Hand-over note after my visit to a specialist maker of laboratory analysers, who sells through dealers.

He wants a floor-standing sample track module with a decapper. It takes capped blood tubes from his track line, pulls the caps, presents the open tubes to the analyser docked in front, and sends them back. Technicians now uncap by hand. He expects 100 a year, at a works cost below 11,000 euros.

- **Tubes:** 13 or 16 mm across, 75 or 100 mm long, in round carriers with a base 30 mm across and 13 mm high; 70 g loaded. Push-in caps, up to 18 mm across, stand 8 mm above the rim and need up to 60 N. Rate: 400 tubes an hour.
- **Line:** joins at our left end. The inbound lane is in front and the return lane 150 mm behind it; belt tops are 835 mm above the floor. The neighbour's end rollers have their axes 25 mm outside our wall, and at lane height we may reach 15 mm past that wall, or 60 mm between its lanes.
- **Stopping places:** two, 275 mm apart. The first holds a tube still. At the second the label is read and a probe comes from above, so 250 mm of lane stays open there.
- **Docking:** the analyser offers two M8 points, 156 mm apart, 110 mm above the floor and 38 mm before our track's front, centred on the second stopping place.
- **Size:** 1,500 long, 650 deep, 1,650 mm high; 120 kg at most. It must roll on its own wheels.
- **Caps:** drop into the customer's bin, 350 mm high, in front.
- **Supplies:** 230 V, 240 W. Every site has compressed air at 0.6 MPa.
- **Safety:** IEC 61010-1, with its 10 degree tilt test and its push of 20% of the weight. Loss of power or air must not drive anything onto a tube.
- **Use:** samples get spilled, and surfaces are wiped daily with disinfectant. A stuck cap must come out without tools. Dealers' fitters carry hand tools and want catalogue wear parts.

**Design reasoning**

## What 400 tubes an hour asks

One tube every 9 s. From the port to the second stopping place is 942 mm. On a single lane run in and out at 147 mm/s, one tube would take 2 × 942 / 147 = 12.8 s, so there are two lanes and a turn at the right end.

The load cases are a 60 N cap pull, a lane full of 70 g carriers, a spill through the deck, and a push at the top of a narrow machine.

## A tower for the head, a low track for the analyser

The decapper needs height and the track does not. A tower 528 wide and 480 deep therefore joins a track cabinet 758 long and 300 deep. One cabinet of full depth would put 165 mm of steel where the analyser docks.

| Choice | Taken | Rejected | Why it loses |
|---|---|---|---|
| Turn | two straight belts, friction wheel between | one belt round the bend | at 75 mm mean radius a 25 mm belt's outer edge runs 40% longer than its inner edge |
| Wheel | smooth sponge tyre | notched wheel | carriers arrive at random and would need timing |
| Short strokes | air | electric axes | 13 strokes, each to a stop, a tube or a cap: 11 valves cost less than 13 motors with drivers |
| Loosening the cap | turn the tube | turn the head | air to the jaws would need a rotary joint |

## Lanes and the joint with the line

Each lane is 31 mm wide for the 30 mm base. Rail lips 13.8 mm above the belt hold the base down. At the turn and at the port, tyre and guide stand 28.5 mm apart, so the sponge gives about 1.5 mm and rolls the carrier round. The port wheel stands midway between our rollers and the neighbour's, and reaches 53 mm past the wall.

Belt rollers overhang their bearings, so a fitter slips an endless belt on from the side. Two stops 30 mm apart share one valve and release one carrier a stroke.

## Pulling a cap from four sizes of tube

The head floats 33 mm on its lift, which takes up the 25 mm between tube lengths; only its own weight rests on the cap. Two hardened points bite 2 mm above the tube's rim. The lift rises 100 mm, the traverse carries the cap 120 mm forward over a duct, and the pocket's wall strips it off as the jaws open.

The rear clamp runs to its end stop and is the datum; the weaker front clamp presses the tube against it. Both forks ride on rail guides, so the cylinder rods only push and pull. A regulator brings the site's 0.6 MPa down to 0.45.

| Axis | Needs | Gets |
|---|---|---|
| Lane belt | held carriers rub above, the rails below: 2 × 39 × 0.07 kg × 9.81 × 0.3 = 16 N | 0.8 N m / 20.5 mm = 39 N |
| Transfer wheel | one carrier slipping: about 2 N (estimate) × 66 mm = 0.13 N m | 0.3 N m; eight jammed round the turn can stall it, as 8 × 2 N × 62 mm = 0.99 N m passes its peak of 0.9, so a sensor on the return lane must hold carriers back |
| Tube turn | 0.6 × 90 N × 13 mm = 0.70 N m at the roller | 0.7 N m rated, 1.5 peak; gear losses come on top, but for 1 s in 9 |
| Front clamp | less than the rear one | 2 × 113 mm² × 0.45 MPa = 102 N, 90 after the spring |
| Rear clamp | more than 90 N | 2 × 201 × 0.45 = 181 N, 160 after the spring |
| Each jaw | to bite; to be tested | 201 × 0.45 = 90 N, 70 after the spring |
| Lift | 60 N plus about 8 N of weight | 264 × 0.45 = 119 N |
| Traverse | about 1.4 kg (estimate), stopped by shock absorbers | 173 × 0.45 = 78 N on the weaker stroke |

A full belt tension of about 125 N bends the roller's 8 mm journal with 125 × 19 / 50 = 48 MPa. Tripled for its sharp shoulder that is 144, below 303 stainless's fatigue limit of about 240.

## Materials and processes at 100 a year

The cost aim rules out press tools and moulded covers. The housing is cut and bent sheet; only the carriers earn a mould.

| Pieces | Material | Process and what it asks |
|---|---|---|
| Frames, skirts, end panel | steel DC01, 2 mm | laser, brake, powder; the frames are spot welded |
| Outer panels, hoods, door | steel DC01, 1 mm | laser, brake or rolls, powder; single curves only |
| Deck, bridge | aluminium 6061, 8 and 10 mm | laser, jig drilling, anodise |
| Lane rails | aluminium 6063 | extrusion, about 400 m a year; one section for all four |
| Forks, carriage | aluminium 6061 | milled |
| Pillars, mounts | aluminium 6061 | sawn bar, drilled |
| Belt rollers | stainless 303 | turned in one chucking |
| Jaws | stainless 420 | turned, hardened |
| Guides, contact pad | acetal | milled |
| Carriers | acetal | moulded, 500 a year plus spares |
| Duct, chute, drip tray | stainless 304 | sawn tube or bent sheet, welded |
| Panes | acrylic, 3 mm | laser; the door's is bent hot |

Bought parts are gearmotors, cylinders, valves, rail guides, bearings, belts and sensors, nearly all catalogue items.

## Spills above, mains below

The supply sits in the tower's base under a sloping roof, which sheds drips into a tray on the floor. Leads sag before their sockets, so drops fall off. Most leads and air tubes run under the deck and rise between or in front of the lanes; the head's tubes hang in free loops beside its sweep.

The door switch and two stop buttons are in series and cut motors and valves. Valves at rest feed the lift's upward side, and a pilot check valve in that port holds the head up when the air is dumped.

## Assembly and service

Frames are welded and bolted together. Electrical and air panels are built on the bench. The deck is also built there, with lanes, clamps and decapper, and lowered on as one unit. Skirts, lane hoods, duct, tower housing and rear and front trays follow; the wiring is finished before the trays close the cabinets.

In service the front tray lifts off after two screws. The door opens by a push, and a window in the guard behind it is there for fingers to reach a stuck cap.

## Check against the brief

- **Size:** met without outriggers. Length 1,349 with the port wheel and screw heads; depth about 577 with the chute; height 1,517 with the feet fully out. The front outriggers stay within the chute's reach; the rear ones need about 303 − 188 − 38 = 77 behind the tower and have 73: ask the buyer whether 650 holds while they are on.
- **Mass:** to be weighed; the pieces drawn add up to about 104 kg, which leaves 16 kg for cables, outriggers and the valves still to come.
- **Rolling:** met: feet screwed up 17 mm set it on six casters, each to be rated for 40 kg, as three may carry it all.
- **Rate:** to be tested. Advance 0.8, clamp 0.4, head down 0.7, bite 0.2, lift and turn 1.0, out 0.6, drop 0.2, back 0.6: 4.5 s against 9.
- **Tubes and caps:** an 18 mm cap has 1.5 mm round it in the 21 mm pocket, and the tube stands at most 0.8 off axis. The lift has the 60 N. The clamps' grip, 2 × 0.6 × 90 = 108 N before turning takes its share, is to be tested.
- **Line and docking:** met; 13 of the 15 mm and 53 of the 60 mm are used. Docking holes: 156 apart, 110 up, 38 in front.
- **Stopping places:** met, 275 apart, with 282 mm open at the second: 161 before it and 121 after it. Holding the tube still at the first, with 30 N, and reading at the second are to be tested.
- **Bin:** height met, as the chute's lip is at 418 mm. Sliding to be tested: at 31 degrees caps slide only if friction stays below 0.6; else the chute must be steeper.
- **Power:** to be tested. Motors at their limit take 8.05 A; with valves and electronics about 8.7 A × 24 V = 209 W. The supply's own loss must stay below 31 W.
- **Loss of power or air:** missed at the jaws, the rest to be tested. The valves' rest position and the check valve keep the head up; stop pins spring out, but only against carriers' bases. The jaws' springs open them, and a cap just pulled drops on its tube: latching valves and check valves must keep jaws and clamps shut, as a tube let go by its clamps would rise with its cap. How long the trapped air holds is to be tested, and jaws and clamps then need a hand release that works without tools.
- **Tilt:** about 12 degrees on the casters (estimate); to be tested. So is the rest of IEC 61010-1: earthing, insulation, guards.
- **Push:** missed. The lever is about 188 mm against 1,490 mm of height, or 13% of the weight instead of 20%. Detachable outriggers must bring it to 0.2 × 1,517 = 303 mm at front and rear, with the feet fully out. Only the rear ones may come off once the module is bolted to its analyser: the bolts lie close to the line of the front feet, and hold it against a push to the rear but not to the front. They then pull on the analyser with about 380 N, or 440 N if the module comes to 120 kg, which the buyer must confirm.
- **Spills:** to be tested with water; the controller board stands bare above the roof and needs a cover.
- **Disinfectant:** partly missed. Alcohol crazes acrylic, so panes need water-based cleaner. PETG must replace it, once tried with the sites' disinfectants; it scratches sooner.
- **Stuck cap without tools:** to be tested. A raised cap may hang 160 mm behind the guard's window, which is 94 × 130 mm, and only its lowest 6 mm stand out of the pad. If fingers can't pull it, the pad needs a hand-worked ejector.
- **Hand tools:** met with hex keys, spanners and pliers; a belt roller is changed with its bearing block.
- **Catalogue wear parts:** partly missed. Belts, bearings and cylinders are catalogue items, though two cylinders need rods 54 and 8 mm longer; jaws, contact pad, tyres and belt rollers with their blocks are our own parts. Question to the buyer: may these come from us as a spares kit?
- **Cost:** not costed; the parts must be priced against 11,000 euros before release. Air strokes, bent sheet and the shared rail section serve it.

One more weak spot: the carriage's M3 screws enter their rail block by only 3.5 mm, because its threads are 4 deep. A cap pull 57 mm to their side asks 68 × 57 / (2 × 25) = 78 N of each; their tightening torque must be worked out.

The model below still lacks these changes. Next:

1. Draw the outriggers, the valves and hand release of jaws and clamps, the lane sensor and the board's cover; no module is released without them.
2. Try PETG and change the panes, also before release.
3. Ask the buyer about the spares kit, the depth with the rear outriggers on and the pull on the analyser; release waits for his answers.

design.py (build123d, millimetres) builds the pieces and their assembly, and ends with product, the parts list, where each made piece names the folder of its shop programs. Its other words: bodies: what moves as one, the first standing still; joins: how the copies of a body hold; joints: a tree, each at 0 in the pose drawn; stops: copies that meet at the end of a range; couples: gears, screws, belts and cables; cables: drawn only; order: each copy with the way it comes from, and how far; show: about six seconds of the product at work; yearly: how many are made in a year; spec: the ratings, loads, sizes and flows of such a product; drives: what moves each axis; tools: tool points with their payload. Part 1 of 5:

FILE: design.py
"""Laboratory sample track module: a decapper tower with a two-lane carrier track."""

import math
from collections import defaultdict
from contextlib import contextmanager

from build123d import *

# x runs along the track from the joint of the two cabinets, y backward from the track's front, z up from the floor.

# Sheet
SKIN, FRAME, STOUT, PANE, TAPE = 1, 2, 3, 3, 0.6
SKIN_BEND, FRAME_BEND = 2 * SKIN, 2 * FRAME  # outside radii

# Heights
SILL, KICK_Z, KICK_IN = 45, 142, 16
FLOOR_Z = 75
DECK_Z, DECK_T = 772, 8
FRAME_Z = DECK_Z - DECK_T
BELT_Z, SKIRT_Z, HOOD_Z, TOWER_Z = 835, 845, 997, 1490

# Tower
TOWER_W, FRONT, BACK = 528, -165, 315
TOWER_X = -TOWER_W / 2
TOWER_IN = TOWER_W / 2 - SKIN
LEAN_FROM, LEAN_R, LEAN, SHOULDER_R = 900, 3300, 8.8, 95
LEAN_Z = LEAN_FROM + LEAN_R * math.tan(math.radians(LEAN / 2))
CROWN_Y = FRONT + (TOWER_Z - LEAN_Z) * math.tan(math.radians(LEAN))
RIM_W, SEAM = 18, 1
COVER_HALF = TOWER_W / 2 - RIM_W - SEAM
LEDGE_Z, LEDGE_IN, STRIP_Z = 775, 10, 830
BUTTON, BUTTON_SCREW_X = (201, 805), 181
HOOD_TABS, TAB_W, TAB_Y = (-217, 0, 217), 56, -141
DOOR_W, DOOR_Z, DOOR_R, DOOR_GAP = 392, (875.5, 1220), 35, 3
WINDOW_W, WINDOW_Z, WINDOW_R, PANE_LAP = 320, (917, 1185), 28, 10
HINGE_X, HINGE_Z, HINGE_IN = 120, 875, 4
HINGE_STUD, HINGE_ROWS = 20, (-14, 11.5)  # in the hood and in the door
REAR_WINDOW_W, REAR_WINDOW_Z = 432, (905, 1200)
TIE_W, TIE_ROWS, TIE_X = 50, (12, 36), 200
CATCH, CATCH_SCREW, SWITCH_X, STAY_X = (46, 20, 22), 15, -60, 163
DOOR_RAIL, DOOR_RAIL_Z = (340, 15, 18), 1208
TOP_TIE_Y, FRONT_TIE = 155, (-140, 1232)
SPLIT_Y = TOP_TIE_Y + sum(TIE_ROWS) / 2
TUNNEL_Y, TUNNEL_Z, TUNNEL_R = (28, 272), 967, 28
SIDE_LAP, SIDE_SCREW_Z = 18, 800  # a pane guards the left cheek's opening
LANDING_X, LANDING_W, LANDING_Z = COVER_HALF, 24, 850
CHEEK_TABS, CHEEK_SCREWS, CHEEK_IN = ((-145, -20), (274, 292)), (-110, -40, 283), 15
TRAY_D, TRAY_Z, BAND_Z = 36, 757, (657, 755)
HOOK_X, HOOK_NOSE, HOOK_H = 235, (-20, -14), 4
CHUTE_W, CHUTE_T, CHUTE_H, CHUTE_SLOPE, CHUTE_Z, CHUTE_OUT = 56, 1, 20, 31, 470, 100
CHUTE_HOLE = (63, (397, 507))
CHUTE_CHEEK = 55

# Track cabinet
TRACK_L, TRACK_D, OVERHANG = 758, 300, 8
TRACK_END = TRACK_L + OVERHANG
END_PANEL_Y = (58, 209)
BLANKS = ((29, 615), (98, 615), (167, 615), (236, 615), (236, 175))
BLANK_PITCH, BLANK_HOLE = (35, 124), (36, 100)
PULL, PULL_Z = (90, 46), 501
SKIRT_FLANGE, SKIRT_IN, SKIRT_SCREWS, END_SCREW = 30, 14, (80, 330, 680), (9, 803)
HOOD_R, INNER_HOOD, END_HOOD = 55, (6, 266), (548, TRACK_END - FRAME)
SKIRT_END, HOOD_TONGUE = END_HOOD[1] - SKIN, 40  # the end hood's tongues go between the skirts' ends and the end skirt
HOOD_WINDOW_W, HOOD_WINDOW_IN, NOTCH = 156, 31, (84, 940)
HOOD_SCREW, HOOD_BLOCK = (34, 867), 10
DOCK_X, DOCK_L, DOCK_Z, DOCK_OUT, DOCK_BOLT = 427, 270, (110, 180), 60, (82, 153)
DOCK_SLOT, DOCK_SLOT_Z = (200, 5), 171
LATCH, LATCH_SLOT, CLIP = (220, 180), (20, 64), (188, 721)
BAY_STOP, STOP_LEAD_Y = (407, 283), 269  # upright on the rear skirt, in the open bay
DOOR_STOP, STOP_HOLE = (-60, 1100), 16.2  # a second stop button, in the left cheek beside the door

# Frames
POST_W, PAN_H, PAN_RIM = 45, 30, (15, 20)
TOWER_FRAME_Y, TRACK_FRAME_Y = (FRONT + TRAY_D, BACK - TRAY_D), (SKIN, TRACK_D - TRAY_D)
TOWER_MID, TRACK_MID = sum(TOWER_FRAME_Y) / 2, sum(TRACK_FRAME_Y) / 2
TOWER_PAN = (2 * (TOWER_IN - FRAME), TOWER_FRAME_Y[1] - TOWER_FRAME_Y[0] - 2 * FRAME)
TRACK_PAN = (TRACK_L - 2 * FRAME, TRACK_FRAME_Y[1] - TRACK_FRAME_Y[0] - 2 * FRAME)
POST_TAP, TRAY_SCREW_Z, GEAR_SCREW_Z = 13, (170, 652), (260, 560)
POST_HOLE, BOLT_Z, STUD_Z = (15, 30), (200, 600), (110, 700)
BOLT_Y = (TRACK_FRAME_Y[0] + POST_HOLE[1], TOWER_FRAME_Y[1] - POST_HOLE[1])
END_STUDS = [(y, z) for y in (80, 187) for z in (SILL + 11, FRAME_Z - 19)]
# The rear feet and casters stand on bays of the floors, which reach into the rear trays: on its casters the machine leans 12 degrees before it falls.
# At work it is bolted to its analyser by the docking bracket, which holds it against a push to the rear but not to the front: at 104 kg a push of 204 N, 20% of the weight, at the tower's top lifts there with about 370 N.
REAR_BAY = 20
TOWER_FEET = [(s * x, y) for s in (-1, 1) for x, y in ((228, -105), (200, 277))]
TOWER_CASTERS = [(s * x, y) for s in (-1, 1) for x, y in ((168, -85), (138, 261))]
TRACK_FEET, TRACK_CASTERS = [(722, 25), (695, 262)], [(650, 70), (633, 246)]
FOOT_BOSS, FOOT_THREAD = (24, 30), (20, 85)  # a foot screws 17 up, which sets the cabinet on its casters, and 25 down
DECK_SCREWS = [(TOWER_X + s * 190, y) for s in (-1, 1) for y in (TOWER_FRAME_Y[0] + 14, TOWER_FRAME_Y[1] - 14)] + [(x, TRACK_FRAME_Y[1] - 14) for x in (130, 620)]

# Lanes
FEED_Y, LANE_PITCH, BELT_W, BELT_T = 65, 150, 25, 1
LANE_HALF, LIP_HALF, RAIL_WEB, RAIL_TOP, RAIL_Z = 15.5, 12.5, 4, 25, 855
RAIL_FOOT, RAIL_SCREW_Y, RAIL_SCREWS = 36, 30, (-420, -150, 150, 420)
RAIL_DOWEL_X, RAIL_SPACER_D, RAIL_SPACER_Z = 440, 10, 822
LOOP = (120, FEED_Y + LANE_PITCH / 2)
WHEEL_X, WHEEL_R, RAIL_SHORT = 525, LANE_PITCH / 2, 58
LOOP_ENDS = [Pos(LOOP) * Rot(0, 0, turn) * Pos(WHEEL_X, 0) for turn in (0, 180)]  # the turn at the right and the port at the left; x points outward at both
RAIL_BEYOND = 4  # the rails end short of the turn's middle, and so far beyond its twin at the port
RAIL_L, RAIL_X = 2 * WHEEL_X - RAIL_SHORT + RAIL_BEYOND, LOOP[0] - (RAIL_SHORT + RAIL_BEYOND) / 2
LANE_SITES = [Pos(RAIL_X, LOOP[1], DECK_Z) * Rot(0, 0, turn) * Pos(0, -WHEEL_R) for turn in (0, 180)]
ROLLER_X, ROLLER_D, ROLLER_W = 72, 40, 29
ROLLER_Z = BELT_Z - BELT_T - ROLLER_D / 2
BLOCK_Y, BLOCK_W, BLOCK_SCREW, BLOCK_DOWEL = 46, 24, 9, 7
TAKE_UP, TAKE_UP_T, TAKE_UP_SLOT = (-8, 4), 8, 20  # an idler slides so far in to take a belt on, and out to tension it
TAKE_UP_HALF, JACK_X, JACK_Y, JACK_BAR, JACK_SCREW, JACK_Z = 34, 20, 116, 15, 11, 5.5
PULLEY_Y, PULLEY_D, PULLEY_SPAN = 20, 22.2, 87  # 24 teeth of 3 mm pitch, belt of 246
MOTOR_FACE_Y, MOTOR_FEET = -1, [(-12, 16), (12, 16)]
SLIDE_T, SLIDE_Z, POST_D, POST_PCD = 6, BELT_Z - 0.2, 12, 72
GUIDE_W, GUIDE_T, GUIDE_LIP, GUIDE_RELIEF = 12.5, 20, 2.5, 1.5
GUIDE_R = WHEEL_R + LANE_HALF
GUIDE_SCREWS = [(-40, -GUIDE_R - GUIDE_W / 2), (GUIDE_R + GUIDE_W / 2, 0), (-40, GUIDE_R + GUIDE_W / 2)]
WHEEL_Z, WHEEL_T, HUB_PCD = BELT_Z + 3, 8, 24
WHEEL_D, WHEEL_TYRE = 124, 10  # a carrier presses 1.4 into the sponge tyre, with about 2 N
CARRIER_D, CARRIER_NECK, CARRIER_BASE, CARRIER_H, CARRIER_FLOOR = 30, 24, 13, 24, 4
CARRIER_EDGE, SEAT_APEX, SEAT_RIB, CLIP_WIRE = 0.5, 3, 1.4, 0.5
TUBE_D, TUBE_L, CAP_D, CAP_H, CAP_OVER = 13, 75, 16.5, 19, 8
TUBE_Z = BELT_Z + SEAT_APEX + 3
CAP_Z = TUBE_Z + TUBE_L + CAP_OVER

# Through port
# Both lanes go out through the tower's side, to the line's next module. A wheel midway between that module's rollers and these
# rolls the carriers over a dead plate: in on the feed lane, and out on the return lane.
PORT_X, PORT_WHEEL_D, PORT_PRESS = 110, 132, 1.5
PORT_R = PORT_WHEEL_D / 2 + CARRIER_D - PORT_PRESS
PORT_SPAN, PORT_HALF = (RAIL_BEYOND + 0.5, PORT_X + 26), 106
PORT_EDGES = (11, 14)  # of the dead plate, from the driven roller and from the idler
PORT_POSTS, PORT_SCREWS = [(22, -25), (22, 25), (100, 0)], [(20, 100), (PORT_X, 100)]
ISLAND_T, ISLAND_END, ARM_X, ARM_Z = 8, 64, (10, 40), 862

# Stations
STATIONS = (152, 427)
HALTS = (TOWER_X, *STATIONS)
STOP_AT, SENSOR_AT, STOP_Z, STOP_STROKE = 16.5, -13, BELT_Z + 8, 10
STOP_DROP, SENSOR_DROP, GATE_X, RETURNING_X = 70, 62, -377, -90
HOLDER, HOLDER_Y, HOLDER_Z, HOLDER_STROKE = (60, 26, 56), 17, 874, 15
HOLDER_SCREWS, HOLDER_FEET, HOLDER_PORT_Y = [(-25, 902), (25, 902)], (-36, 36), 11.5
HOLDER_EAR, HOLDER_FITTING = (10, 945), 18
HOUSING_L, HOUSING_Y, HOUSING_Z, HOUSING_CHAMFER = 230, (103, 168), 937, 20
HOUSING_FEET = [(s * (HOUSING_L / 2 + 12), y) for s in (-1, 1) for y in (HOUSING_Y[0] + 12, HOUSING_Y[1] - 12)]
READER = (-66, 53, 39)  # place and angle from the second station's tube
SPIN_Y, SPIN_PULLEY_D = 21.5, 12.2

# Clamps and tube turn
GRIP_Z, FORK_H, FORK_SLOT, FORK_BACK, FORK_SCREW = 879, 24, 15, 5, 5
CLAMP, CLAMP_STROKE, CLAMP_PLATE = (46, 38, 22), 15, 6
# The rear clamp, with 160 N, runs to its end stop and is the datum; the front one presses the tube on its roller with 90 N, which passes 0.35 N m.
# The tyre gives 0.4, so that a tube of 13 stands 0.7 behind the head's axis, and one of 16 stands 0.8 before it.
# The front clamp has stroke to spare on every tube, also on one that measures only 12.
IDLER_D, IDLER_X, IDLER_BACK, IDLER_Y = 16, 9, 18, 23
DRIVE_D, DRIVE_CORE, DRIVE_BACK, DRIVE_Y = 26, 18, 21, 34.8
PILLAR, PILLAR_SCREW, PILLAR_DOWEL = (15, 30), 9, 4
# Each clamp's fork rides on a rail guide beside its cylinder, which takes the twist (54 N) and the pull (120 N). The rods only push: they hold
# the fork by one shoulder screw in a wide hole.
GUIDED_BACK, FLOAT_SCREW, FLOAT_HOLE, FLOAT_PLAY = 8, (5, 5), 6.5, 0.2  # the fork's back; the screw's shoulder diameter and thread length
FRONT_BACK, REAR_BACK = (back + GUIDED_BACK - FORK_BACK for back in (IDLER_BACK, DRIVE_BACK))
FORK_GUIDE, FORK_RAIL_L, FORK_RAIL_HOLES, GUIDE_PILLAR = (-38, 24), 62, (-12.5, 12.5), (20, 40)  # the block's middle, from the rods' plate
FORK_PLATE_T, FORK_FEET = 5, [(x, y) for x in (-10, 10) for y in (-12.5, -4)]  # in the fork's lip and in its back
PILLAR_Z = GRIP_Z - CLAMP[2] / 2
CLAMP_BODY_Y = CLAMP_PLATE + 1 + CLAMP[1] / 2
MODULE, GEAR_TEETH, IDLER_TEETH, GEAR_W, GEAR_ANGLE = 1, 20, 32, 5, 36
GEAR_STEP = MODULE * (GEAR_TEETH + IDLER_TEETH) / 2
IDLER_GEAR = (GEAR_STEP * math.cos(math.radians(GEAR_ANGLE)), GEAR_STEP * math.sin(math.radians(GEAR_ANGLE)))
TURN_MOTOR = (2 * IDLER_GEAR[0], 2 * IDLER_GEAR[1])
PLATE_SCREWS, PLATE_T = [(-8, 17), (8, 17)], 4
GEAR_Z = FORK_H / 2 + PLATE_T + 2
# Four sensors look at a tube of 75, at its cap, at a tube of 100 and at its cap, before and after the head has been down.
TUBE_SENSOR_Y, TUBE_SENSOR_Z, TUBE_SENSOR = 14, (908, 920, 932, 945), (5, 4, 18)  # thread, and length before and behind the seat

# Decapper
GUARD_W, GUARD_Y, GUARD_WINDOW, GUARD_SCREW_Z = 160, -95, (94, (950, 1080)), (800, 1110)
UPRIGHT, BRIDGE_Z, BRIDGE_T = 20, 1147, 10
UPRIGHT_DOWEL = (6, 6)
UPRIGHTS = [(s * (GUARD_W - UPRIGHT) / 2, y) for y in (GUARD_Y + FRAME + UPRIGHT / 2, 262) for s in (-1, 1)]
TRAVERSE, LIFT, FLOAT, JAW_STROKE = 120, 100, 33, 10
DUCT_Y, DUCT_D, DUCT_WALL, DUCT_Z, DUCT_SCREW = FEED_Y - TRAVERSE, 54, 1.5, (570, 895), 38
GUIDE_X, GUIDE_L, GUIDE_HOLES = 57, 190, (-80, -40, 0, 40, 80)
CARRIAGE_Z, CARRIAGE_T, CARRIAGE_HALF, EAR = BRIDGE_Z + 16, 10, 25, 12
PUSH_X, PUSH_Z, MOUNT, MOUNT_SCREW = -62, CARRIAGE_Z + CARRIAGE_T / 2, (32, 12, 34), 8
PUSH_MOUNT_Y, BUFFER_X = FEED_Y + 8, -26  # the buffers stand aside, and leave the lift's check valve room
BUFFER_Y = (DUCT_Y - CARRIAGE_HALF - 1 - MOUNT[1] / 2, FEED_Y + CARRIAGE_HALF + 1 + MOUNT[1] / 2)
SHAFT_X, BUSH_SCREW, SHAFT_L = 28, 14.5, 246
PAD_H, JAW_X, JAW_TIP, JAW_L, JAW_D = 12, 59, 16, 20, 8
JAW_THREAD, JOINT_L, JOINT_SOCKET = (4, 6), 12, 6.5  # a floating joint lies between each jaw and its rod
PAD, POCKET, POCKET_LEAD, PAD_SCREWS = (50, 30), (21, 13), 1.5, [(x, y) for x in (-13, 13) for y in (-10, 10)]
PAD_NECK, SIGHT_HOLE = (34, 9), 9  # room for a spanner on the shafts' nuts, and the hole through which the cap sensor looks out
JAW_Z, HEAD_Z = CAP_Z - 6, CAP_Z + PAD_H + STOUT  # the jaws bite above the tube's rim
RING_L, RING_FLANGE, CROSSBAR_T = 13, 3, 8
CROSSBAR_Z = HEAD_Z + FLOAT + RING_L  # its top
VALVE_X, VALVE_W, VALVE_TOP, VALVE_Z = -140, 80, 1000, 915
VALVE_FEET = [(s * 25, GUARD_Y - 13) for s in (-1, 1)]
# The head's tubes and leads rise in front of the lanes and beside the head's sweep, to bushes in a plate under the bridge
RISERS = {name: (-105 + 9 * k, 19 - 9 * k) for k, name in enumerate(("cap sensor", "lift reeds", "jaws", "lift down", "lift up", "traverse out", "traverse in", "traverse reeds"))}
DROPS = {name: (-150, RISERS[name][1]) for name in ("cap sensor", "jaws")}
HOSE_PLATE_Z, HOSE_SCREWS = BRIDGE_Z - BRIDGE_T, [(TOWER_X + 72, y) for y in (-20, 20)]

# Electrics and air
PANEL_T = 1.5
BOARD, BOARD_T, BOARD_R, BOARD_Z, BOARD_HOLE, BOARD_LIFT = (200, 120), 1.6, 3, 505, (94, 54), 10
DIN_Z, DIN_L, DIN_SCREW = 270, 360, 165
BREAKER_X, SUPPLY_X, RELAY_X = -130, -50, 40
INLET, INLET_SCREW, HOST, EARTH = (-180, 380), 20, (170, 420), (-206, 325)
PANEL_BOND, TRAY_BOND, LOOM_Z = (-190, 280), (-120, 280), 620
ROOF_X, ROOF_Z, ROOF_D, ROOF_FALL, ROOF_SCREWS = (-208, 72), 422, 144, 20, [(x, 433) for x in (-190, -68, 54)]
AIR_UNIT, AIR_SCREW, LANE_VALVES, AIR_PANEL_Z = (600, 500), 35, (330, 488), (420, 580)
AIR_SCREW_Z, AIR_PORT_X = (440, GEAR_SCREW_Z[1]), 14
MANIFOLD, MANIFOLD_SCREW, PORT_PITCH, PORT_ROW, STUB = (50, 110, 34), 45, 15, 12, 8
PASSAGE = ((62, 228), (240, 705))
SOCKETS = {"feed belt": (-76, 50), "return belt": (-57, 50), "right wheel": (-38, 50), "left wheel": (-19, 50), "tube turn": (0, 50), "barcode spin": (19, 50),
           "head valves": (46, 50), "lane valves": (73, 50), "supply": (-78, -50), "relay": (-60, -50), "air unit": (-43, -50),
           "traverse reeds": (-29, -50), "lift reeds": (-15, -50), "sensor 4": (-1, -50), "sensor 3": (13, -50),
           "sensor 2": (27, -50), "sensor 1": (41, -50), "reader": (63, -50), "host": (79, -50),
           "tube 1": (34, 12), "tube 2": (46, 12), "tube 3": (58, 12), "tube 4": (70, 12), "cap sensor": (84, 12)}

# Bought gearmotors: diameter, length, pilot, screw circle, screw, shaft, shaft length
BELT_MOTOR, SMALL_MOTOR, WHEEL_MOTOR = (42, 100, 22, 32, 4, 8, 25), (32, 88, 12, 26, 3, 6, 19), (32, 74, 12, 26, 3, 6, 26)
# Bought round cylinders: bore, stroke, outside, body length, nose, nose length, rod
STOP_CYLINDER, JAW_CYLINDER = (10, STOP_STROKE, 15, 26, 10, RAIL_WEB, 5), (16, JAW_STROKE, 19, 30, 10, 8, 5)
LIFT_CYLINDER, PUSH_CYLINDER = (20, LIFT, 27, 160, 22, 20, 8), (16, TRAVERSE, 20, 170, 16, 17, 6)
# Their noses are those of ISO 6432. Each stands in a plain hole, is turned until its ports lie right, and is held by its mounting nut: thread, height, across flats
NOSE_PITCH, NOSE_PLAY = 1.5, 0.25
LIFT_NUT, PUSH_NUT = (LIFT_CYLINDER[4], 8, 27), (PUSH_CYLINDER[4], 5, 22)
# The lift's ports have the pipe thread G1/8 of ISO 228; the fittings in them: stud, lengths, and height and reach of the side branch
G18, G18_DEPTH, PORT_FLAT = 9.7, 6.5, 12
FITTING_STUD, CHECK_VALVE_L, PORT_TEE_L, BRANCH = 5, 30, 26, (13, 19)
# Bought rail guides: rail's width and height; block's width, body, length, top and underside; its screws' pitch and depth
MGN15H, MGN12H = (15, 10, 32, 44, 58.8, 16, 4, 25, 4), (12, 8, 27, 32.4, 45.4, 13, 3, 20, 3.5)
# Bought flanged bearings: bore, outside, width, flange, flange width
F608, MF126 = (8, 22, 7, 25, 1.5), (6, 12, 4, 13.6, 0.8)
ROLLER_SEAT, FORK_SEAT = 21.98, 11.99  # press fits
BUSH_HOLE, BUSH_ROOM = 6.5, 8  # a cable bush's seat, and the room for its barbs in the deck
DOWEL, DOWEL_SLIP, GUIDE_PIN = 3, 3.1, 6  # dowels m6, pressed into reamed holes of the deck
SINK_D, SPACER_THREAD = 11.4, 11.5  # the countersink for ISO 10642 M5, and the depth of a spacer's M4

PITCH = {3: 0.5, 4: 0.7, 5: 0.8, 6: 1, 8: 1.25, G18: 0.907, 10: 1.5, 12: 1.75}
CLEAR = {3: 3.4, 4: 4.5, 5: 5.5, 6: 6.6, 8: 9, 10: 11, 12: 13}
CLINCH_HOLE = {3: 4.2, 4: 5.4, 5: 6.4}
X, Y, Z = Vector(1, 0, 0), Vector(0, 1, 0), Vector(0, 0, 1)
CUT = Mode.SUBTRACT


# ---------------------------------------------------------------- Features

def around(size, middle=0):
    return middle - size / 2, middle + size / 2


def path(points, closed=True):
    """Lines through the points (u, v); a third number rounds that corner."""
    corners, runs = [Vector(p[0], p[1]) for p in points], []
    for k, (p, here) in enumerate(zip(points, corners)):
        if len(p) < 3 or not p[2]:
            runs.append([here])
            continue
        a, b = (corners[k - 1] - here).normalized(), (corners[(k + 1) % len(corners)] - here).normalized()
        half = math.acos(a.dot(b)) / 2
        runs.append([here + a * (p[2] / math.tan(half)), here + (a + b).normalized() * (p[2] / math.sin(half) - p[2]), here + b * (p[2] / math.tan(half))])
    edges = []
    for run, following in zip(runs, runs[1:] + runs[:1] * closed):
        if len(run) == 3:
            edges.append(Edge.make_three_point_arc(*run))
        if (following[0] - run[-1]).length > 1e-6:
            edges.append(Edge.make_line(run[-1], following[0]))
    return Wire(edges)


def rectangle(u, v, radius=0):
    return [(u[0], v[0], radius), (u[1], v[0], radius), (u[1], v[1], radius), (u[0], v[1], radius)]


def inset(points, by):
    """An open line of points moved to its left, with its radii."""
    corners, moved = [Vector(p[0], p[1]) for p in points], []
    ways = [(b - a).normalized() for a, b in zip(corners, corners[1:])]
    for p, here, a, b in zip(points, corners, ways[:1] + ways, ways + ways[-1:]):
        spot = here + Z.cross(a + b) * (by / (1 + a.dot(b)))
        moved.append((spot.X, spot.Y, p[2] - math.copysign(by, a.cross(b).Z) if len(p) > 2 and p[2] else 0))
    return moved


def prism(axis, points, span, mode=Mode.ADD):
    """Extrudes an outline along an axis; its points are in the other two coordinates."""
    plane, way = {"x": (Plane.YZ, X), "y": (Plane.XZ, Y), "z": (Plane.XY, Z)}[axis]
    with BuildSketch(plane.offset(span[0] * plane.z_dir.dot(way)), mode=Mode.PRIVATE) as outline:
        add(Face(path(points)))
    extrude(outline.sketch, amount=span[1] - span[0], dir=way, mode=mode)


def fold(axis, points, thickness, span):
    """Bent sheet that lies to the left of the line; corners without a radius are bent to one thickness inside."""
    line = list(points)
    for k in range(1, len(line) - 1):
        (u0, v0), (u1, v1), (u2, v2) = (p[:2] for p in points[k - 1:k + 2])
        if len(line[k]) == 2:
            line[k] = (u1, v1, thickness * (2 if (u1 - u0) * (v2 - v1) > (v1 - v0) * (u2 - u1) else 1))
    prism(axis, line + inset(line, thickness)[::-1], span)


def block(x, y, z, mode=Mode.ADD):
    with Locations((x[0], y[0], z[0])):
        Box(x[1] - x[0], y[1] - y[0], z[1] - z[0], align=Align.MIN, mode=mode)


def bosses(points, way, diameter, length, mode=Mode.ADD):
    with Locations(*[Plane(p, z_dir=way) for p in points]):
        Cylinder(diameter / 2, length, align=(Align.CENTER, Align.CENTER, Align.MIN), mode=mode)


def holes(points, way, diameter, depth):
    bosses(points, way, diameter, depth, CUT)


def cones(points, way, diameter, depth):
    with Locations(*[Plane(p, z_dir=way) for p in points]):
        Cone(diameter / 2, 0, depth, align=(Align.CENTER, Align.CENTER, Align.MIN), mode=CUT)


def blind_holes(points, way, diameter, depth):
    holes(points, way, diameter, depth)
    cones([Vector(p) + way * depth for p in points], way, diameter, 0.3 * diameter)


def blind_threads(points, way, size, depth):
    """Tapped to depth, and drilled three pitches deeper."""
    holes(points, way, size, depth)
    blind_holes(points, way, size - PITCH[size], depth + 3 * PITCH[size])


def turned(points, mode=Mode.ADD):
    """Revolves an outline of (radius, z) about z."""
    with BuildSketch(Plane.XZ, mode=Mode.PRIVATE) as outline:
        add(Face(path(points)))
    revolve(outline.sketch, Axis.Z, mode=mode)


def hexagon(flats, span, mode=Mode.ADD):
    prism("z", circle_of(6, flats / math.cos(math.pi / 6)), span, mode)


def circle_of(count, diameter, start=0):
    return [(diameter / 2 * math.cos(a), diameter / 2 * math.sin(a)) for a in (math.radians(start + 360 * k / count) for k in range(count))]


def level(points, z):
    return [(x, y, z) for x, y in points]


def pair(half):
    return -half, half


# ---------------------------------------------------------------- Frames

def pan(size):
    """A tray with its flanges down and its top at z = 0."""
    for axis, (span, across) in (("y", size), ("x", size[::-1])):
        fold(axis, [(span / 2, -PAN_H), (span / 2, 0), (-span / 2, 0), (-span / 2, -PAN_H)], FRAME, around(across - 2 * FRAME_BEND))


def open_pan(size):
    pan(size)
    prism("z", rectangle(around(size[0] - 2 * PAN_RIM[0]), around(size[1] - 2 * PAN_RIM[1]), 6), (-FRAME, 0), CUT)


def floor_pan(size):
    """A bay reaches back between the rear posts; beside it a tab of the flange is welded to each."""
    half, back = size[0] / 2 - POST_W, size[1] / 2
    pan(size)
    block(pair(half + 2 * FRAME), (back - FRAME_BEND, back), (-PAN_H, 0), CUT)
    fold("x", [(back + REAR_BAY, -PAN_H), (back + REAR_BAY, 0), (back - FRAME_BEND, 0)], FRAME, pair(half))


def make_tower_floor():
    with BuildPart() as piece:
        floor_pan(TOWER_PAN)
        holes([(x, y - TOWER_MID, 0) for x, y in TOWER_FEET + TOWER_CASTERS], -Z, CLEAR[12], FRAME)
    return piece.part


def make_tower_top():
    with BuildPart() as piece:
        open_pan(TOWER_PAN)
        holes([(x - TOWER_X, y - TOWER_MID, 0) for x, y in DECK_SCREWS if x < 0], -Z, CLEAR[5], FRAME)
        for x, y in UPRIGHTS[2:]:
            prism("z", rectangle(around(14, x), around(22, y - TOWER_MID - 5), 5), (-FRAME, 0), CUT)
    return piece.part


def end_stud_holes(top):
    holes([(TRACK_PAN[0] / 2, y - TRACK_MID, z - top) for y, z in END_STUDS if 0 < top - z < PAN_H], -X, CLEAR[4], FRAME)


def make_track_floor():
    with BuildPart() as piece:
        floor_pan(TRACK_PAN)
        holes([(x - TRACK_L / 2, y - TRACK_MID, 0) for x, y in TRACK_FEET + TRACK_CASTERS], -Z, CLEAR[12], FRAME)
        end_stud_holes(FLOOR_Z)
        for x in (-220, 60):
            prism("z", rectangle(around(250, x), around(200, REAR_BAY / 2), 15), (-FRAME, 0), CUT)
    return piece.part


def make_track_top():
    with BuildPart() as piece:
        open_pan(TRACK_PAN)
        screws = [p for p in DECK_SCREWS if p[0] > 0] + [(x, SKIRT_IN) for x in SKIRT_SCREWS]
        holes([(x - TRACK_L / 2, y - TRACK_MID, 0) for x, y in screws], -Z, CLEAR[5], FRAME)
        holes([(x - TRACK_L / 2, HOLDER_PORT_Y - TRACK_MID, 0) for x in STATIONS], -Z, BUSH_HOLE, FRAME)
        end_stud_holes(FRAME_Z)
    return piece.part


def make_foot_boss():
    return tube(FOOT_BOSS[0], (FOOT_BOSS[0] - 12) / 2, FOOT_BOSS[1])


def make_tray_hook():
    """The front tray hangs on two of these by its top flange."""
    tip, throat = HOOK_NOSE
    with BuildPart() as piece:
        prism("x", [(0, -20), (0, 0), (throat, 0), (throat, HOOK_H, 1), (tip, HOOK_H, 2), (tip, -6, 2)], around(FRAME))
    return piece.part


def post(along_x, along_y):
    """An angle with its corner on z and its legs along +x and +y."""
    fold("z", [(0, along_y), (0, 0), (along_x, 0)], FRAME, (SILL, FRAME_Z))


def make_corner_post():
    with BuildPart() as piece:
        post(POST_W, POST_W)
        for along, way in ((X, Y), (Y, X)):
            holes([along * POST_TAP + Z * z for z in {*TRAY_SCREW_Z, *GEAR_SCREW_Z, *AIR_SCREW_Z}], way, CLINCH_HOLE[4], FRAME)
            holes([along * u + Z * z for u in POST_HOLE for z in BOLT_Z], way, CLEAR[6], FRAME)
            holes([along * POST_HOLE[1] + Z * z for z in STUD_Z], way, CLEAR[4], FRAME)
    return piece.part


def blank_screws(y, z):
    return [(y + u, z + v) for u in pair(BLANK_PITCH[0] / 2) for v in pair(BLANK_PITCH[1] / 2)]


def blank_openings(axis, places, face):
    """Cable openings with the screw holes of their plates, in sheet from 0 to FRAME along the axis."""
    for u, z in places:
        prism(axis, rectangle(around(BLANK_HOLE[0], u), around(BLANK_HOLE[1], z), 12), (0, FRAME), CUT)
        holes([face * a + Z * b for a, b in blank_screws(u, z)], X if axis == "x" else Y, CLEAR[3], FRAME)


def make_front_end_post():
    with BuildPart() as piece:
        post(END_PANEL_Y[0] - TRACK_FRAME_Y[0], POST_W)
        blank_openings("y", [(y - TRACK_FRAME_Y[0], z) for y, z in BLANKS if y < END_PANEL_Y[0]], X)
        holes([(0, POST_HOLE[1], z) for z in STUD_Z], X, CLEAR[4], FRAME)
    return piece.part


def make_rear_end_post():
    with BuildPart() as piece:
        post(POST_W, TRACK_FRAME_Y[1] - END_PANEL_Y[1])
        blank_openings("x", [(TRACK_FRAME_Y[1] - y, z) for y, z in BLANKS if y > END_PANEL_Y[1]], Y)
        holes([(POST_TAP, 0, z) for z in TRAY_SCREW_Z + AIR_SCREW_Z], Y, CLINCH_HOLE[4], FRAME)
    return piece.part


def make_joint_strap():
    with BuildPart() as piece:
        block((0, FRAME), around(POST_W), (SILL, FRAME_Z))
        holes([(0, 0, z) for z in BOLT_Z], X, CLEAR[6], FRAME)
    return piece.part


def make_loom_bar():
    """The leads and air tubes between the cabinets lie on it, and are tied to it."""
    (front, back), under = (TRACK_FRAME_Y[0] + FRAME, TRACK_FRAME_Y[1] - FRAME), LOOM_Z - 3 - FRAME
    with BuildPart() as piece:
        fold("x", [(front, under + 20), (front, under), (back, under), (back, under + 20)], FRAME, (8, 38))
        holes([(23, y, under) for y in range(60, 221, 20)], Z, 6, FRAME)
    return piece.part


LATCH_SCREW, KEEPER_SCREW = LATCH_SLOT[1] / 2 + 8, 7


def make_dock_rail():
    low, high = DOCK_Z[0] + 5, LATCH[1] + 60
    with BuildPart() as piece:
        fold("x", [(20, high), (0, high), (0, low), (20, low)], FRAME, (POST_W, TRACK_L - POST_W))
        holes([(DOCK_X + x, 0, DOCK_BOLT[1]) for x in pair(DOCK_BOLT[0])], Y, CLEAR[8], FRAME)
        prism("y", rectangle(around(LATCH_SLOT[0], LATCH[0]), around(LATCH_SLOT[1], LATCH[1]), 1), (0, FRAME), CUT)
        holes([(LATCH[0], 0, LATCH[1] + z) for z in pair(LATCH_SCREW)], Y, 4, FRAME)
        for x in (123, DOCK_X, 626):
            prism("y", rectangle(around(110, x), (low + 25, high - 25), 12), (0, FRAME), CUT)
    return piece.part


# ---------------------------------------------------------------- Cabinet panels

def make_left_side_panel():
    with BuildPart() as piece:
        block((0, SKIN), TOWER_FRAME_Y, (SILL, DECK_Z))
    return piece.part


def make_right_side_panel():
    with BuildPart() as piece:
        block((0, SKIN), TOWER_FRAME_Y, (SILL, DECK_Z))
        block((0, SKIN), (0, TOWER_FRAME_Y[1]), (FRAME_Z - 1, DECK_Z), CUT)  # the deck passes
        prism("x", rectangle(*PASSAGE, 15), (0, SKIN), CUT)
        holes([(0, y, z) for y in BOLT_Y for z in BOLT_Z], X, CLEAR[6], SKIN)
    return piece.part


def tray(width, top, lid):
    """A panel with its face at y = 0, returns toward +y and a foot that slopes in; the front one has a flange at top and bottom."""
    half = width / 2
    fold("x", [(TRAY_D, top)] * lid + [(0, top), (0, KICK_Z), (KICK_IN, SILL)] + [(TRAY_D, SILL)] * lid, SKIN, pair(half - SKIN_BEND))
    fold("z", [(-half, TRAY_D), (-half, 0), (half, 0), (half, TRAY_D)], SKIN, (KICK_Z + 1, top - SKIN_BEND * lid))
    for side in ((-half, SKIN - half), (half - SKIN, half)):
        prism("x", [(SKIN_BEND, KICK_Z + 1), (KICK_IN, SILL), (TRAY_D, SILL), (TRAY_D, KICK_Z + 1)], side)


def tray_holes(half, heights):
    holes([(x, 0, z) for x in pair(half - POST_TAP) for z in heights], Y, CLEAR[4], SKIN)


def vents(columns, z):
    for x in columns:
        prism("y", rectangle(around(5, x), around(70, z), 2.5), (0, SKIN), CUT)


def make_front_tray():
    with BuildPart() as piece:
        tray(TOWER_W, TRAY_Z, True)
        tray_holes(TOWER_IN, TRAY_SCREW_Z[1:])
        prism("y", rectangle(around(CHUTE_HOLE[0]), CHUTE_HOLE[1], 1), (0, SKIN), CUT)
        for x in pair(HOOK_X):
            prism("z", rectangle(around(FRAME + 3, x), (TRAY_D + HOOK_NOSE[0] - 1, TRAY_D + HOOK_NOSE[1] + 1), 1), (TRAY_Z - SKIN, TRAY_Z), CUT)
    return piece.part


def make_tower_rear_tray():
    with BuildPart() as piece:
        tray(TOWER_W, FRAME_Z - 1, False)
        tray_holes(TOWER_IN, TRAY_SCREW_Z)
        for x, z in (INLET, HOST):
            prism("y", rectangle(around(56, -x), around(64, z), 6), (0, SKIN), CUT)
        holes([(-TRAY_BOND[0], 0, TRAY_BOND[1])], Y, 4, SKIN)
        for z in (200, 680):
            vents(range(-90, 91, 15), z)
    return piece.part


def make_track_rear_tray():
    with BuildPart() as piece:
        tray(TRACK_L, FRAME_Z - 1, False)
        tray_holes(TRACK_L / 2, TRAY_SCREW_Z)
        prism("y", rectangle(around(76, TRACK_L / 2 - AIR_UNIT[0]), around(44, AIR_UNIT[1]), 12), (0, SKIN), CUT)  # air inlet and gauge
    return piece.part


def make_band():
    half, radius = TOWER_W / 2 + SKIN, SKIN_BEND + SKIN
    with BuildPart() as piece:
        fold("z", [(-half, TRAY_D), (-half, -SKIN, radius), (half, -SKIN, radius), (half, TRAY_D)], SKIN, (0, BAND_Z[1] - BAND_Z[0]))
    return piece.part


FRONT_STUDS = [(x, z) for x in (POST_HOLE[1], TRACK_L - POST_HOLE[1]) for z in STUD_Z]


def make_track_front_panel():
    with BuildPart() as piece:
        block((0.5, TRACK_L), (0, SKIN), (SILL, DECK_Z - 1))
        holes([(x, 0, z) for x, z in FRONT_STUDS], Y, 4, SKIN)
        holes([(DOCK_X + x, 0, DOCK_BOLT[1]) for x in pair(DOCK_BOLT[0])], Y, CLEAR[8], SKIN)
        holes([(CLIP[0], 0, CLIP[1])], Y, CLEAR[3], SKIN)
        prism("y", rectangle(around(LATCH_SLOT[0], LATCH[0]), around(LATCH_SLOT[1], LATCH[1]), 1), (0, SKIN), CUT)
    return piece.part


PULL_BODY = (PULL[0] - 14, PULL[1] - 14)


def make_end_panel():
    with BuildPart() as piece:
        block((0, FRAME), (END_PANEL_Y[0] + SEAM, END_PANEL_Y[1] - SEAM), (SILL, FRAME_Z))
        blank_openings("x", [p for p in BLANKS if END_PANEL_Y[0] < p[0] < END_PANEL_Y[1]], Y)
        prism("x", rectangle(around(PULL_BODY[0] + 0.4, sum(END_PANEL_Y) / 2), around(PULL_BODY[1] + 0.4, PULL_Z), 3), (0, FRAME), CUT)
        holes([(0, y, z) for y, z in END_STUDS], X, 4, FRAME)
    return piece.part


def make_blanking_plate():
    with BuildPart() as piece:
        prism("z", rectangle(around(BLANK_PITCH[0] + 11), around(BLANK_PITCH[1] + 12), 3), (0, STOUT))
        holes(level(blank_screws(0, 0), 0), Z, 3, STOUT)
    return piece.part


def make_docking_bracket():
    height = DOCK_Z[1] - DOCK_Z[0]
    with BuildPart() as piece:
        fold("x", [(-DOCK_OUT, 0), (0, 0), (0, height)], STOUT, around(DOCK_L))
        fillet(piece.edges().filter_by(Axis.Y).group_by(Axis.Z)[-1] + piece.edges().filter_by(Axis.Z).group_by(Axis.Y)[0], 5)
        for x in pair(DOCK_BOLT[0]):
            prism("y", rectangle(around(CLEAR[8], x), around(20, DOCK_BOLT[1] - DOCK_Z[0]), CLEAR[8] / 2), (-STOUT, 0), CUT)
        prism("y", rectangle(around(DOCK_SLOT[0]), around(DOCK_SLOT[1], DOCK_SLOT_Z - DOCK_Z[0]), DOCK_SLOT[1] / 2), (-STOUT, 0), CUT)
        holes([(x, -38, 0) for x in pair(78)], Z, CLEAR[8], STOUT)
    return piece.part


def make_latch_plate():
    with BuildPart() as piece:
        prism("y", rectangle(around(LATCH_SLOT[0] + 12), pair(LATCH_SCREW + 7), 3), (0, FRAME))
        holes([(0, 0, z) for z in pair(LATCH_SCREW)], Y, CLEAR[4], FRAME)
        holes([(0, 0, z) for z in pair(KEEPER_SCREW)], Y, CLEAR[3], FRAME)
    return piece.part


def make_latch_keeper():
    with BuildPart() as piece:
        prism("y", rectangle(around(8), around(24), 2), (-STOUT, 0))
        holes([(0, 0, z) for z in pair(KEEPER_SCREW)], -Y, 3, STOUT)
    return piece.part


# ---------------------------------------------------------------- Tower housing

CROWN = [(CROWN_Y, TOWER_Z, SHOULDER_R), (FRONT, LEAN_Z, LEAN_R)]
PROFILE = [(BACK, DECK_Z), (BACK, TOWER_Z, SHOULDER_R), *CROWN, (FRONT, LEDGE_Z)]
FACE = [(SPLIT_Y - SEAM / 2, TOWER_Z), *CROWN, (FRONT, STRIP_Z + SKIN_BEND)]
FRONT_SPAN = (FRONT - 5, FRONT + 60)


def cheek():
    """A cheek with its outside at x = 0 and its feet toward +x."""
    inner, low = inset(PROFILE, SKIN), DECK_Z + SKIN_BEND
    prism("x", [(inner[0][0], low), *inner[1:-1], (inner[-1][0], low)], (0, SKIN))
    for span in CHEEK_TABS:
        fold("y", [(0, low + 10), (0, DECK_Z), (CHEEK_IN + 10, DECK_Z)], SKIN, span)
    holes([(CHEEK_IN, y, DECK_Z) for y in CHEEK_SCREWS], Z, CLEAR[5], SKIN)
    prism("x", rectangle(TUNNEL_Y, (DECK_Z - 2 * TUNNEL_R, TUNNEL_Z), TUNNEL_R), (0, SKIN), CUT)


SIDE_SCREWS = [(y, z) for y in (TUNNEL_Y[0] - SIDE_LAP / 2, TUNNEL_Y[1] + SIDE_LAP / 2) for z in (SIDE_SCREW_Z, TUNNEL_Z + SIDE_LAP / 2)] + [(sum(TUNNEL_Y) / 2, TUNNEL_Z + SIDE_LAP / 2)]


def make_left_cheek():
    with BuildPart() as piece:
        cheek()
        holes([(0, y, z) for y, z in SIDE_SCREWS], X, CLINCH_HOLE[4], SKIN)
        holes([(0, *DOOR_STOP)], X, STOP_HOLE, SKIN)
    return piece.part


def make_side_pane():  # a fixed guard, whose slots pass the port, its motor and the tubes of both lanes, but no hand
    low, high, top = SLIDE_Z - 4, ARM_Z + 7, TUNNEL_Z - 9
    with BuildPart() as piece:
        prism("x", rectangle((TUNNEL_Y[0] - SIDE_LAP, TUNNEL_Y[1] + SIDE_LAP), (DECK_Z + 2, TUNNEL_Z + SIDE_LAP), SIDE_LAP / 2), (-PANE, 0))
        prism("x", rectangle(around(2 * PORT_HALF + 4, LOOP[1]), (low, high), 3), (-PANE, 0), CUT)
        for y in (0, *pair(WHEEL_R + 2)):
            prism("x", rectangle(around(28, LOOP[1] + y), (low, top), 6), (-PANE, 0), CUT)
        holes([(0, y, z) for y, z in SIDE_SCREWS], -X, 5, PANE)
    return piece.part


def make_right_cheek():
    with BuildPart() as piece:
        cheek()
        mirror(about=Plane.YZ, mode=Mode.REPLACE)
    return piece.part


def make_cheek_rim():
    with BuildPart() as piece:
        fold("x", PROFILE, SKIN, around(RIM_W))
    return piece.part


def landing(line):
    """A strip under a rim, on which the edge of the front hood or of the rear cover lies."""
    with BuildPart() as piece:
        fold("x", inset(line, SKIN), SKIN, around(LANDING_W))
    return piece.part


def make_front_landing():
    return landing([(TOP_TIE_Y - SEAM, TOWER_Z), *CROWN, (FRONT, LANDING_Z)])


def make_rear_landing():
    return landing([(BACK, DECK_Z + TIE_W + SEAM), (BACK, TOWER_Z, SHOULDER_R), (TOP_TIE_Y + TIE_W + SEAM, TOWER_Z)])


def make_button_strip():
    face = FRONT + LEDGE_IN
    with BuildPart() as piece:
        fold("x", [(TAB_Y + 17, STRIP_Z), (face, STRIP_Z), (face, LEDGE_Z), (FRONT, LEDGE_Z), (FRONT, LEDGE_Z - 10)], SKIN, pair(TOWER_IN))
        holes([(BUTTON[0], face, BUTTON[1])], Y, 12.2, SKIN)
        holes([(BUTTON_SCREW_X, face, BUTTON[1])], Y, CLEAR[3], SKIN)
        holes([(x, TAB_Y, STRIP_Z) for x in HOOD_TABS], -Z, CLINCH_HOLE[4], SKIN)
    return piece.part


CATCH_SCREWS = [x + u for x in (0, SWITCH_X) for u in pair(CATCH_SCREW)]


def make_cross_tie():
    with BuildPart() as piece:
        fold("x", [(TIE_W, -20), (TIE_W, 0), (0, 0)], FRAME, pair(TOWER_IN))
        holes([(x, y, 0) for x in pair(TIE_X) for y in TIE_ROWS] + [(x, TIE_ROWS[0], 0) for x in CATCH_SCREWS], -Z, CLINCH_HOLE[4], FRAME)
        holes([(x, TIE_ROWS[0], 0) for x in pair(STAY_X)], -Z, 3, FRAME)
    return piece.part


def door_outline(gap, low):
    half, high = DOOR_W / 2 + gap, DOOR_Z[1] + gap
    return [(-half, low, 2), (half, low, 2), (half, high, DOOR_R + gap), (-half, high, DOOR_R + gap)]


def hinge_studs(row):
    return [(x + u, FRONT, HINGE_Z + row) for x in pair(HINGE_X) for u in pair(HINGE_STUD)]


def make_front_hood():
    with BuildPart() as piece:
        fold("x", FACE, SKIN, pair(COVER_HALF))
        for x in HOOD_TABS:
            fold("x", [(FRONT, STRIP_Z + 15), (FRONT, STRIP_Z), (TAB_Y + 10, STRIP_Z)], SKIN, around(TAB_W, x))
        prism("y", door_outline(DOOR_GAP, HINGE_Z - HINGE_IN), FRONT_SPAN, CUT)
        holes([(x, TAB_Y, STRIP_Z) for x in HOOD_TABS], Z, CLEAR[4], SKIN)
        holes(hinge_studs(HINGE_ROWS[0]), Y, 4, SKIN)
        holes([(x, TOP_TIE_Y + TIE_ROWS[0], TOWER_Z) for x in pair(TIE_X)], -Z, CLEAR[4], SKIN)
    return piece.part


def make_door():
    with BuildPart() as piece:
        fold("x", FACE, SKIN, pair(COVER_HALF))
        prism("y", door_outline(0, DOOR_Z[0]), FRONT_SPAN, Mode.INTERSECT)
        prism("y", rectangle(around(WINDOW_W), WINDOW_Z, WINDOW_R), FRONT_SPAN, CUT)
        holes(hinge_studs(HINGE_ROWS[1]), Y, 4, SKIN)
    return piece.part


DOOR_TILT = math.degrees(math.asin((DOOR_RAIL_Z - LEAN_FROM) / LEAN_R))
DOOR_RAIL_AT = Pos(0, FRONT + LEAN_R, LEAN_FROM) * Rot(-DOOR_TILT, 0, 0) * Pos(0, SKIN - LEAN_R, 0)
STAY_EYE = DOOR_RAIL[1] - 5

def make_door_rail():  # stiffens the door's top, and takes its stays, latch and magnet
    length, flange, leg = DOOR_RAIL
    with BuildPart() as piece:
        fold("x", [(0, leg / 2), (0, -leg / 2), (flange, -leg / 2)], FRAME, around(length))
        holes([(x, STAY_EYE, -leg / 2) for x in pair(STAY_X)], Z, 3, FRAME)
    return piece.part


def behind_door(depth, thickness):
    fold("x", inset(FACE, depth), thickness, pair(COVER_HALF))
    prism("y", rectangle(around(WINDOW_W + 2 * PANE_LAP), (LEAN_FROM - 5, WINDOW_Z[1] + PANE_LAP), 4), FRONT_SPAN, Mode.INTERSECT)


def make_door_pane():
    with BuildPart() as piece:
        behind_door(SKIN + TAPE, PANE)
    return piece.part


def make_door_tape():
    with BuildPart() as piece:
        behind_door(SKIN, TAPE)
        prism("y", rectangle(around(WINDOW_W + 2), (WINDOW_Z[0] - 1, WINDOW_Z[1] + 1), WINDOW_R), FRONT_SPAN, CUT)
    return piece.part


REAR_SCREW_Z = DECK_Z + TIE_W - TIE_ROWS[0]


def make_rear_cover():
    with BuildPart() as piece:
        fold("x", [(BACK, DECK_Z), (BACK, TOWER_Z, SHOULDER_R), (SPLIT_Y + SEAM / 2, TOWER_Z)], SKIN, pair(COVER_HALF))
        prism("y", rectangle(around(REAR_WINDOW_W), REAR_WINDOW_Z, WINDOW_R), (BACK - SKIN, BACK), CUT)
        holes([(x, TOP_TIE_Y + TIE_ROWS[1], TOWER_Z) for x in pair(TIE_X)], -Z, CLEAR[4], SKIN)
        holes([(x, BACK, REAR_SCREW_Z) for x in pair(TIE_X)], -Y, CLEAR[4], SKIN)
    return piece.part


def flat_pane(length, width, radius):
    with BuildPart() as piece:
        with BuildSketch():
            RectangleRounded(length + 2 * PANE_LAP, width + 2 * PANE_LAP, radius)
        extrude(amount=PANE)
    return piece.part


def make_pane_tape(length, width, radius):
    with BuildPart() as piece:
        with BuildSketch():
            RectangleRounded(length + 2 * PANE_LAP, width + 2 * PANE_LAP, radius)
            RectangleRounded(length + 2, width + 2, radius, mode=CUT)
        extrude(amount=TAPE)
    return piece.part


REAR_WINDOW = (REAR_WINDOW_W, REAR_WINDOW_Z[1] - REAR_WINDOW_Z[0], WINDOW_R)
INNER_WINDOW, END_WINDOW = ((x1 - x0 - 2 * HOOD_WINDOW_IN, HOOD_WINDOW_W, 6) for x0, x1 in (INNER_HOOD, END_HOOD))


def make_rear_pane():
    return flat_pane(*REAR_WINDOW)


# ---------------------------------------------------------------- Skirts and lane hoods

HOOD_BLOCK_X = (INNER_HOOD[0] + SKIN + HOOD_BLOCK / 2, INNER_HOOD[1] - SKIN - HOOD_BLOCK / 2, END_HOOD[0] + SKIN + HOOD_BLOCK / 2)
HOOD_PROFILE = [(TRACK_D / 2, SKIRT_Z), (TRACK_D / 2, HOOD_Z, HOOD_R), (-TRACK_D / 2, HOOD_Z, HOOD_R), (-TRACK_D / 2, SKIRT_Z)]
STATION_FOOT_Y = 9


def skirt():
    end = SKIRT_END
    fold("x", [(SKIRT_FLANGE, SKIRT_Z), (0, SKIRT_Z), (0, DECK_Z), (SKIRT_FLANGE - 4, DECK_Z)], FRAME, (0.5, end - FRAME_BEND))
    fold("z", [(end - 30, 0), (end, 0), (end, 20)], FRAME, (DECK_Z + FRAME_BEND, SKIRT_Z - FRAME_BEND))
    holes([(x, SKIRT_IN, DECK_Z) for x in SKIRT_SCREWS], Z, CLINCH_HOLE[5], FRAME)
    holes([(x, SKIRT_IN, SKIRT_Z) for x in HOOD_BLOCK_X], -Z, CLINCH_HOLE[4], FRAME)
    holes([(end, *END_SCREW)], -X, CLINCH_HOLE[4], FRAME)


def make_front_skirt():
    with BuildPart() as piece:
        skirt()
        holes([(x + u, STATION_FOOT_Y, SKIRT_Z) for x in STATIONS for u in HOLDER_FEET], -Z, CLINCH_HOLE[4], FRAME)
        holes([(x, HOLDER_PORT_Y, z) for x in STATIONS for z in (DECK_Z, SKIRT_Z - FRAME)], Z, BUSH_HOLE, FRAME)
    return piece.part


def make_rear_skirt():
    with BuildPart() as piece:
        skirt()
        holes([(BAY_STOP[0], TRACK_D - BAY_STOP[1], SKIRT_Z)], -Z, STOP_HOLE, FRAME)
        mirror(about=Plane.XZ, mode=Mode.REPLACE)
    return piece.part


def make_end_skirt():
    with BuildPart() as piece:
        prism("x", rectangle((0, TRACK_D), (DECK_Z, SKIRT_Z - 1.5), 1), (0, FRAME))
        holes([(0, y, END_SCREW[1]) for y in (END_SCREW[0], TRACK_D - END_SCREW[0])], X, CLEAR[4], FRAME)
    return piece.part


def lane_hood(span):
    length = span[1] - span[0]
    fold("x", HOOD_PROFILE, SKIN, around(length))
    prism("z", rectangle(around(length - 2 * HOOD_WINDOW_IN), around(HOOD_WINDOW_W), 6), (HOOD_Z - SKIN, HOOD_Z), CUT)


def make_inner_hood():
    with BuildPart() as piece:
        lane_hood(INNER_HOOD)
        prism("y", rectangle(around(NOTCH[0], STATIONS[0] - sum(INNER_HOOD) / 2), (SKIRT_Z - 5, NOTCH[1]), 2), (-TRACK_D / 2, SKIN - TRACK_D / 2), CUT)
    return piece.part


def make_end_hood():
    with BuildPart() as piece:
        lane_hood(END_HOOD)
    return piece.part


def make_hood_end():
    """The end skirt's two screws clamp its tongues."""
    with BuildPart() as piece:
        prism("x", inset(HOOD_PROFILE, SKIN), (0, SKIN))
        for y in pair(TRACK_D / 2 - SKIN - HOOD_TONGUE / 2):
            prism("x", rectangle(around(HOOD_TONGUE, y), (END_SCREW[1] - 10, SKIRT_Z + 10), 4), (0, SKIN))
        holes([(0, y, END_SCREW[1]) for y in pair(TRACK_D / 2 - END_SCREW[0])], X, CLEAR[5], SKIN)
    return piece.part


def make_hood_arch():
    half, lug = (TUNNEL_Y[1] - TUNNEL_Y[0]) / 2, TRACK_D / 2 - HOOD_SCREW[0]
    with BuildPart() as piece:
        prism("x", inset(HOOD_PROFILE, SKIN), (0, SKIN))
        prism("x", rectangle(pair(half), (SKIRT_Z - 2 * TUNNEL_R, TUNNEL_Z), TUNNEL_R), (0, SKIN), CUT)
        for y in pair(lug):
            prism("x", rectangle(around(14, y), around(20, HOOD_SCREW[1]), 1), (0, SKIN))
        holes([(0, y, HOOD_SCREW[1]) for y in pair(lug)], X, CLEAR[4], SKIN)
    return piece.part


def make_inner_pane():
    return flat_pane(*INNER_WINDOW)


def make_end_pane():
    return flat_pane(*END_WINDOW)


HOOD_BLOCK_H, HOOD_BLOCK_Y = 30, (-9, HOOD_SCREW[0] - SKIRT_IN + 5)


def make_hood_block():
    with BuildPart() as piece:
        block(around(HOOD_BLOCK), HOOD_BLOCK_Y, (0, HOOD_BLOCK_H))
        holes([(0, 0, 0)], Z, CLEAR[4], HOOD_BLOCK_H)
        holes([(-HOOD_BLOCK / 2, HOOD_SCREW[0] - SKIRT_IN, HOOD_SCREW[1] - SKIRT_Z)], X, 4, HOOD_BLOCK)
    return piece.part


# ---------------------------------------------------------------- Deck and lanes

FRONT_CLAMP_Y = FEED_Y - IDLER_Y - FRONT_BACK - CLAMP_BODY_Y
REAR_CLAMP_Y = FEED_Y + DRIVE_Y + REAR_BACK + CLAMP_BODY_Y
CLAMP_SITES = [Pos(TOWER_X, FEED_Y - IDLER_Y) * Rot(0, 0, 180), Pos(TOWER_X, FEED_Y + DRIVE_Y)]  # at their rollers
GUIDE_PILLARS = [at * Pos(FORK_GUIDE[0], back + FORK_GUIDE[1] - CLAMP_STROKE / 2) for at, back in zip(CLAMP_SITES, (FRONT_BACK, REAR_BACK))]
REST_Y = FEED_Y + SPIN_Y + DRIVE_BACK + PILLAR[1] / 2
READER_AT = Pos(STATIONS[1] + READER[0], FEED_Y + READER[1]) * Rot(0, 0, 90 - READER[2])
PILLARS = [Pos(TOWER_X, FRONT_CLAMP_Y), Pos(TOWER_X, REAR_CLAMP_Y), READER_AT]
RESTS = [Pos(x, REST_Y) for x in STATIONS]
HOSE_HOLE, DOOR_HOLE, BUTTON_HOLE, SENSOR_HOLE = (VALVE_X - PORT_ROW, -20), (-485, -90), (TOWER_X + BUTTON[0], -90), (TOWER_X - 58, -18)
CLAMP_HOLE, DOOR_STOP_HOLE, PORT_HOLE = (TOWER_X - 62, REAR_CLAMP_Y), (-465, DOOR_STOP[0]), (-385, 162)
READER_LEAD = (READER_AT * Pos(0, 38)).position


def at_each(places, points):
    return [tuple((at * Pos(p)).position)[:2] for at in places for p in points]


def at_both_ends(points):
    return at_each(LOOP_ENDS, points)


# Along the feed lane. The last two pins stand one carrier apart before the decapper, and are an escapement.
STOP_X = [x + STOP_AT for x in (*HALTS, GATE_X, GATE_X - CARRIER_D)]
SENSOR_X = [x + SENSOR_AT for x in HALTS] + [GATE_X + STOP_AT - CARRIER_D / 2]


def at_halts(places, across):
    """Points so far behind the feed lane's middle."""
    return [(x, FEED_Y + across) for x in places]


POSTS = circle_of(3, POST_PCD)
TAKE_UP_X = [ROLLER_X + x + sum(TAKE_UP) / 2 for x in pair(TAKE_UP_SLOT)]
RAIL_DOWELS = [(RAIL_DOWEL_X, RAIL_SCREW_Y), (-RAIL_DOWEL_X, RAIL_FOOT + DOWEL_SLIP / 2)]  # one in a hole of the inner rail's foot, and one at its edge
JACK_FEET = [(JACK_X, JACK_Y + y) for y in pair(JACK_SCREW)]
GUIDE_PINS = at_both_ends([(x, WHEEL_R) for x in TAKE_UP_X])
DOWELS = (at_both_ends([(ROLLER_X, y - BLOCK_Y) for y in pair(BLOCK_DOWEL)]) + at_each(LANE_SITES, RAIL_DOWELS)
          + at_each(PILLARS + RESTS + GUIDE_PILLARS, [(x, 0) for x in pair(PILLAR_DOWEL)]) + at_each([Pos(TOWER_X + x, y) for x, y in UPRIGHTS], [UPRIGHT_DOWEL]))
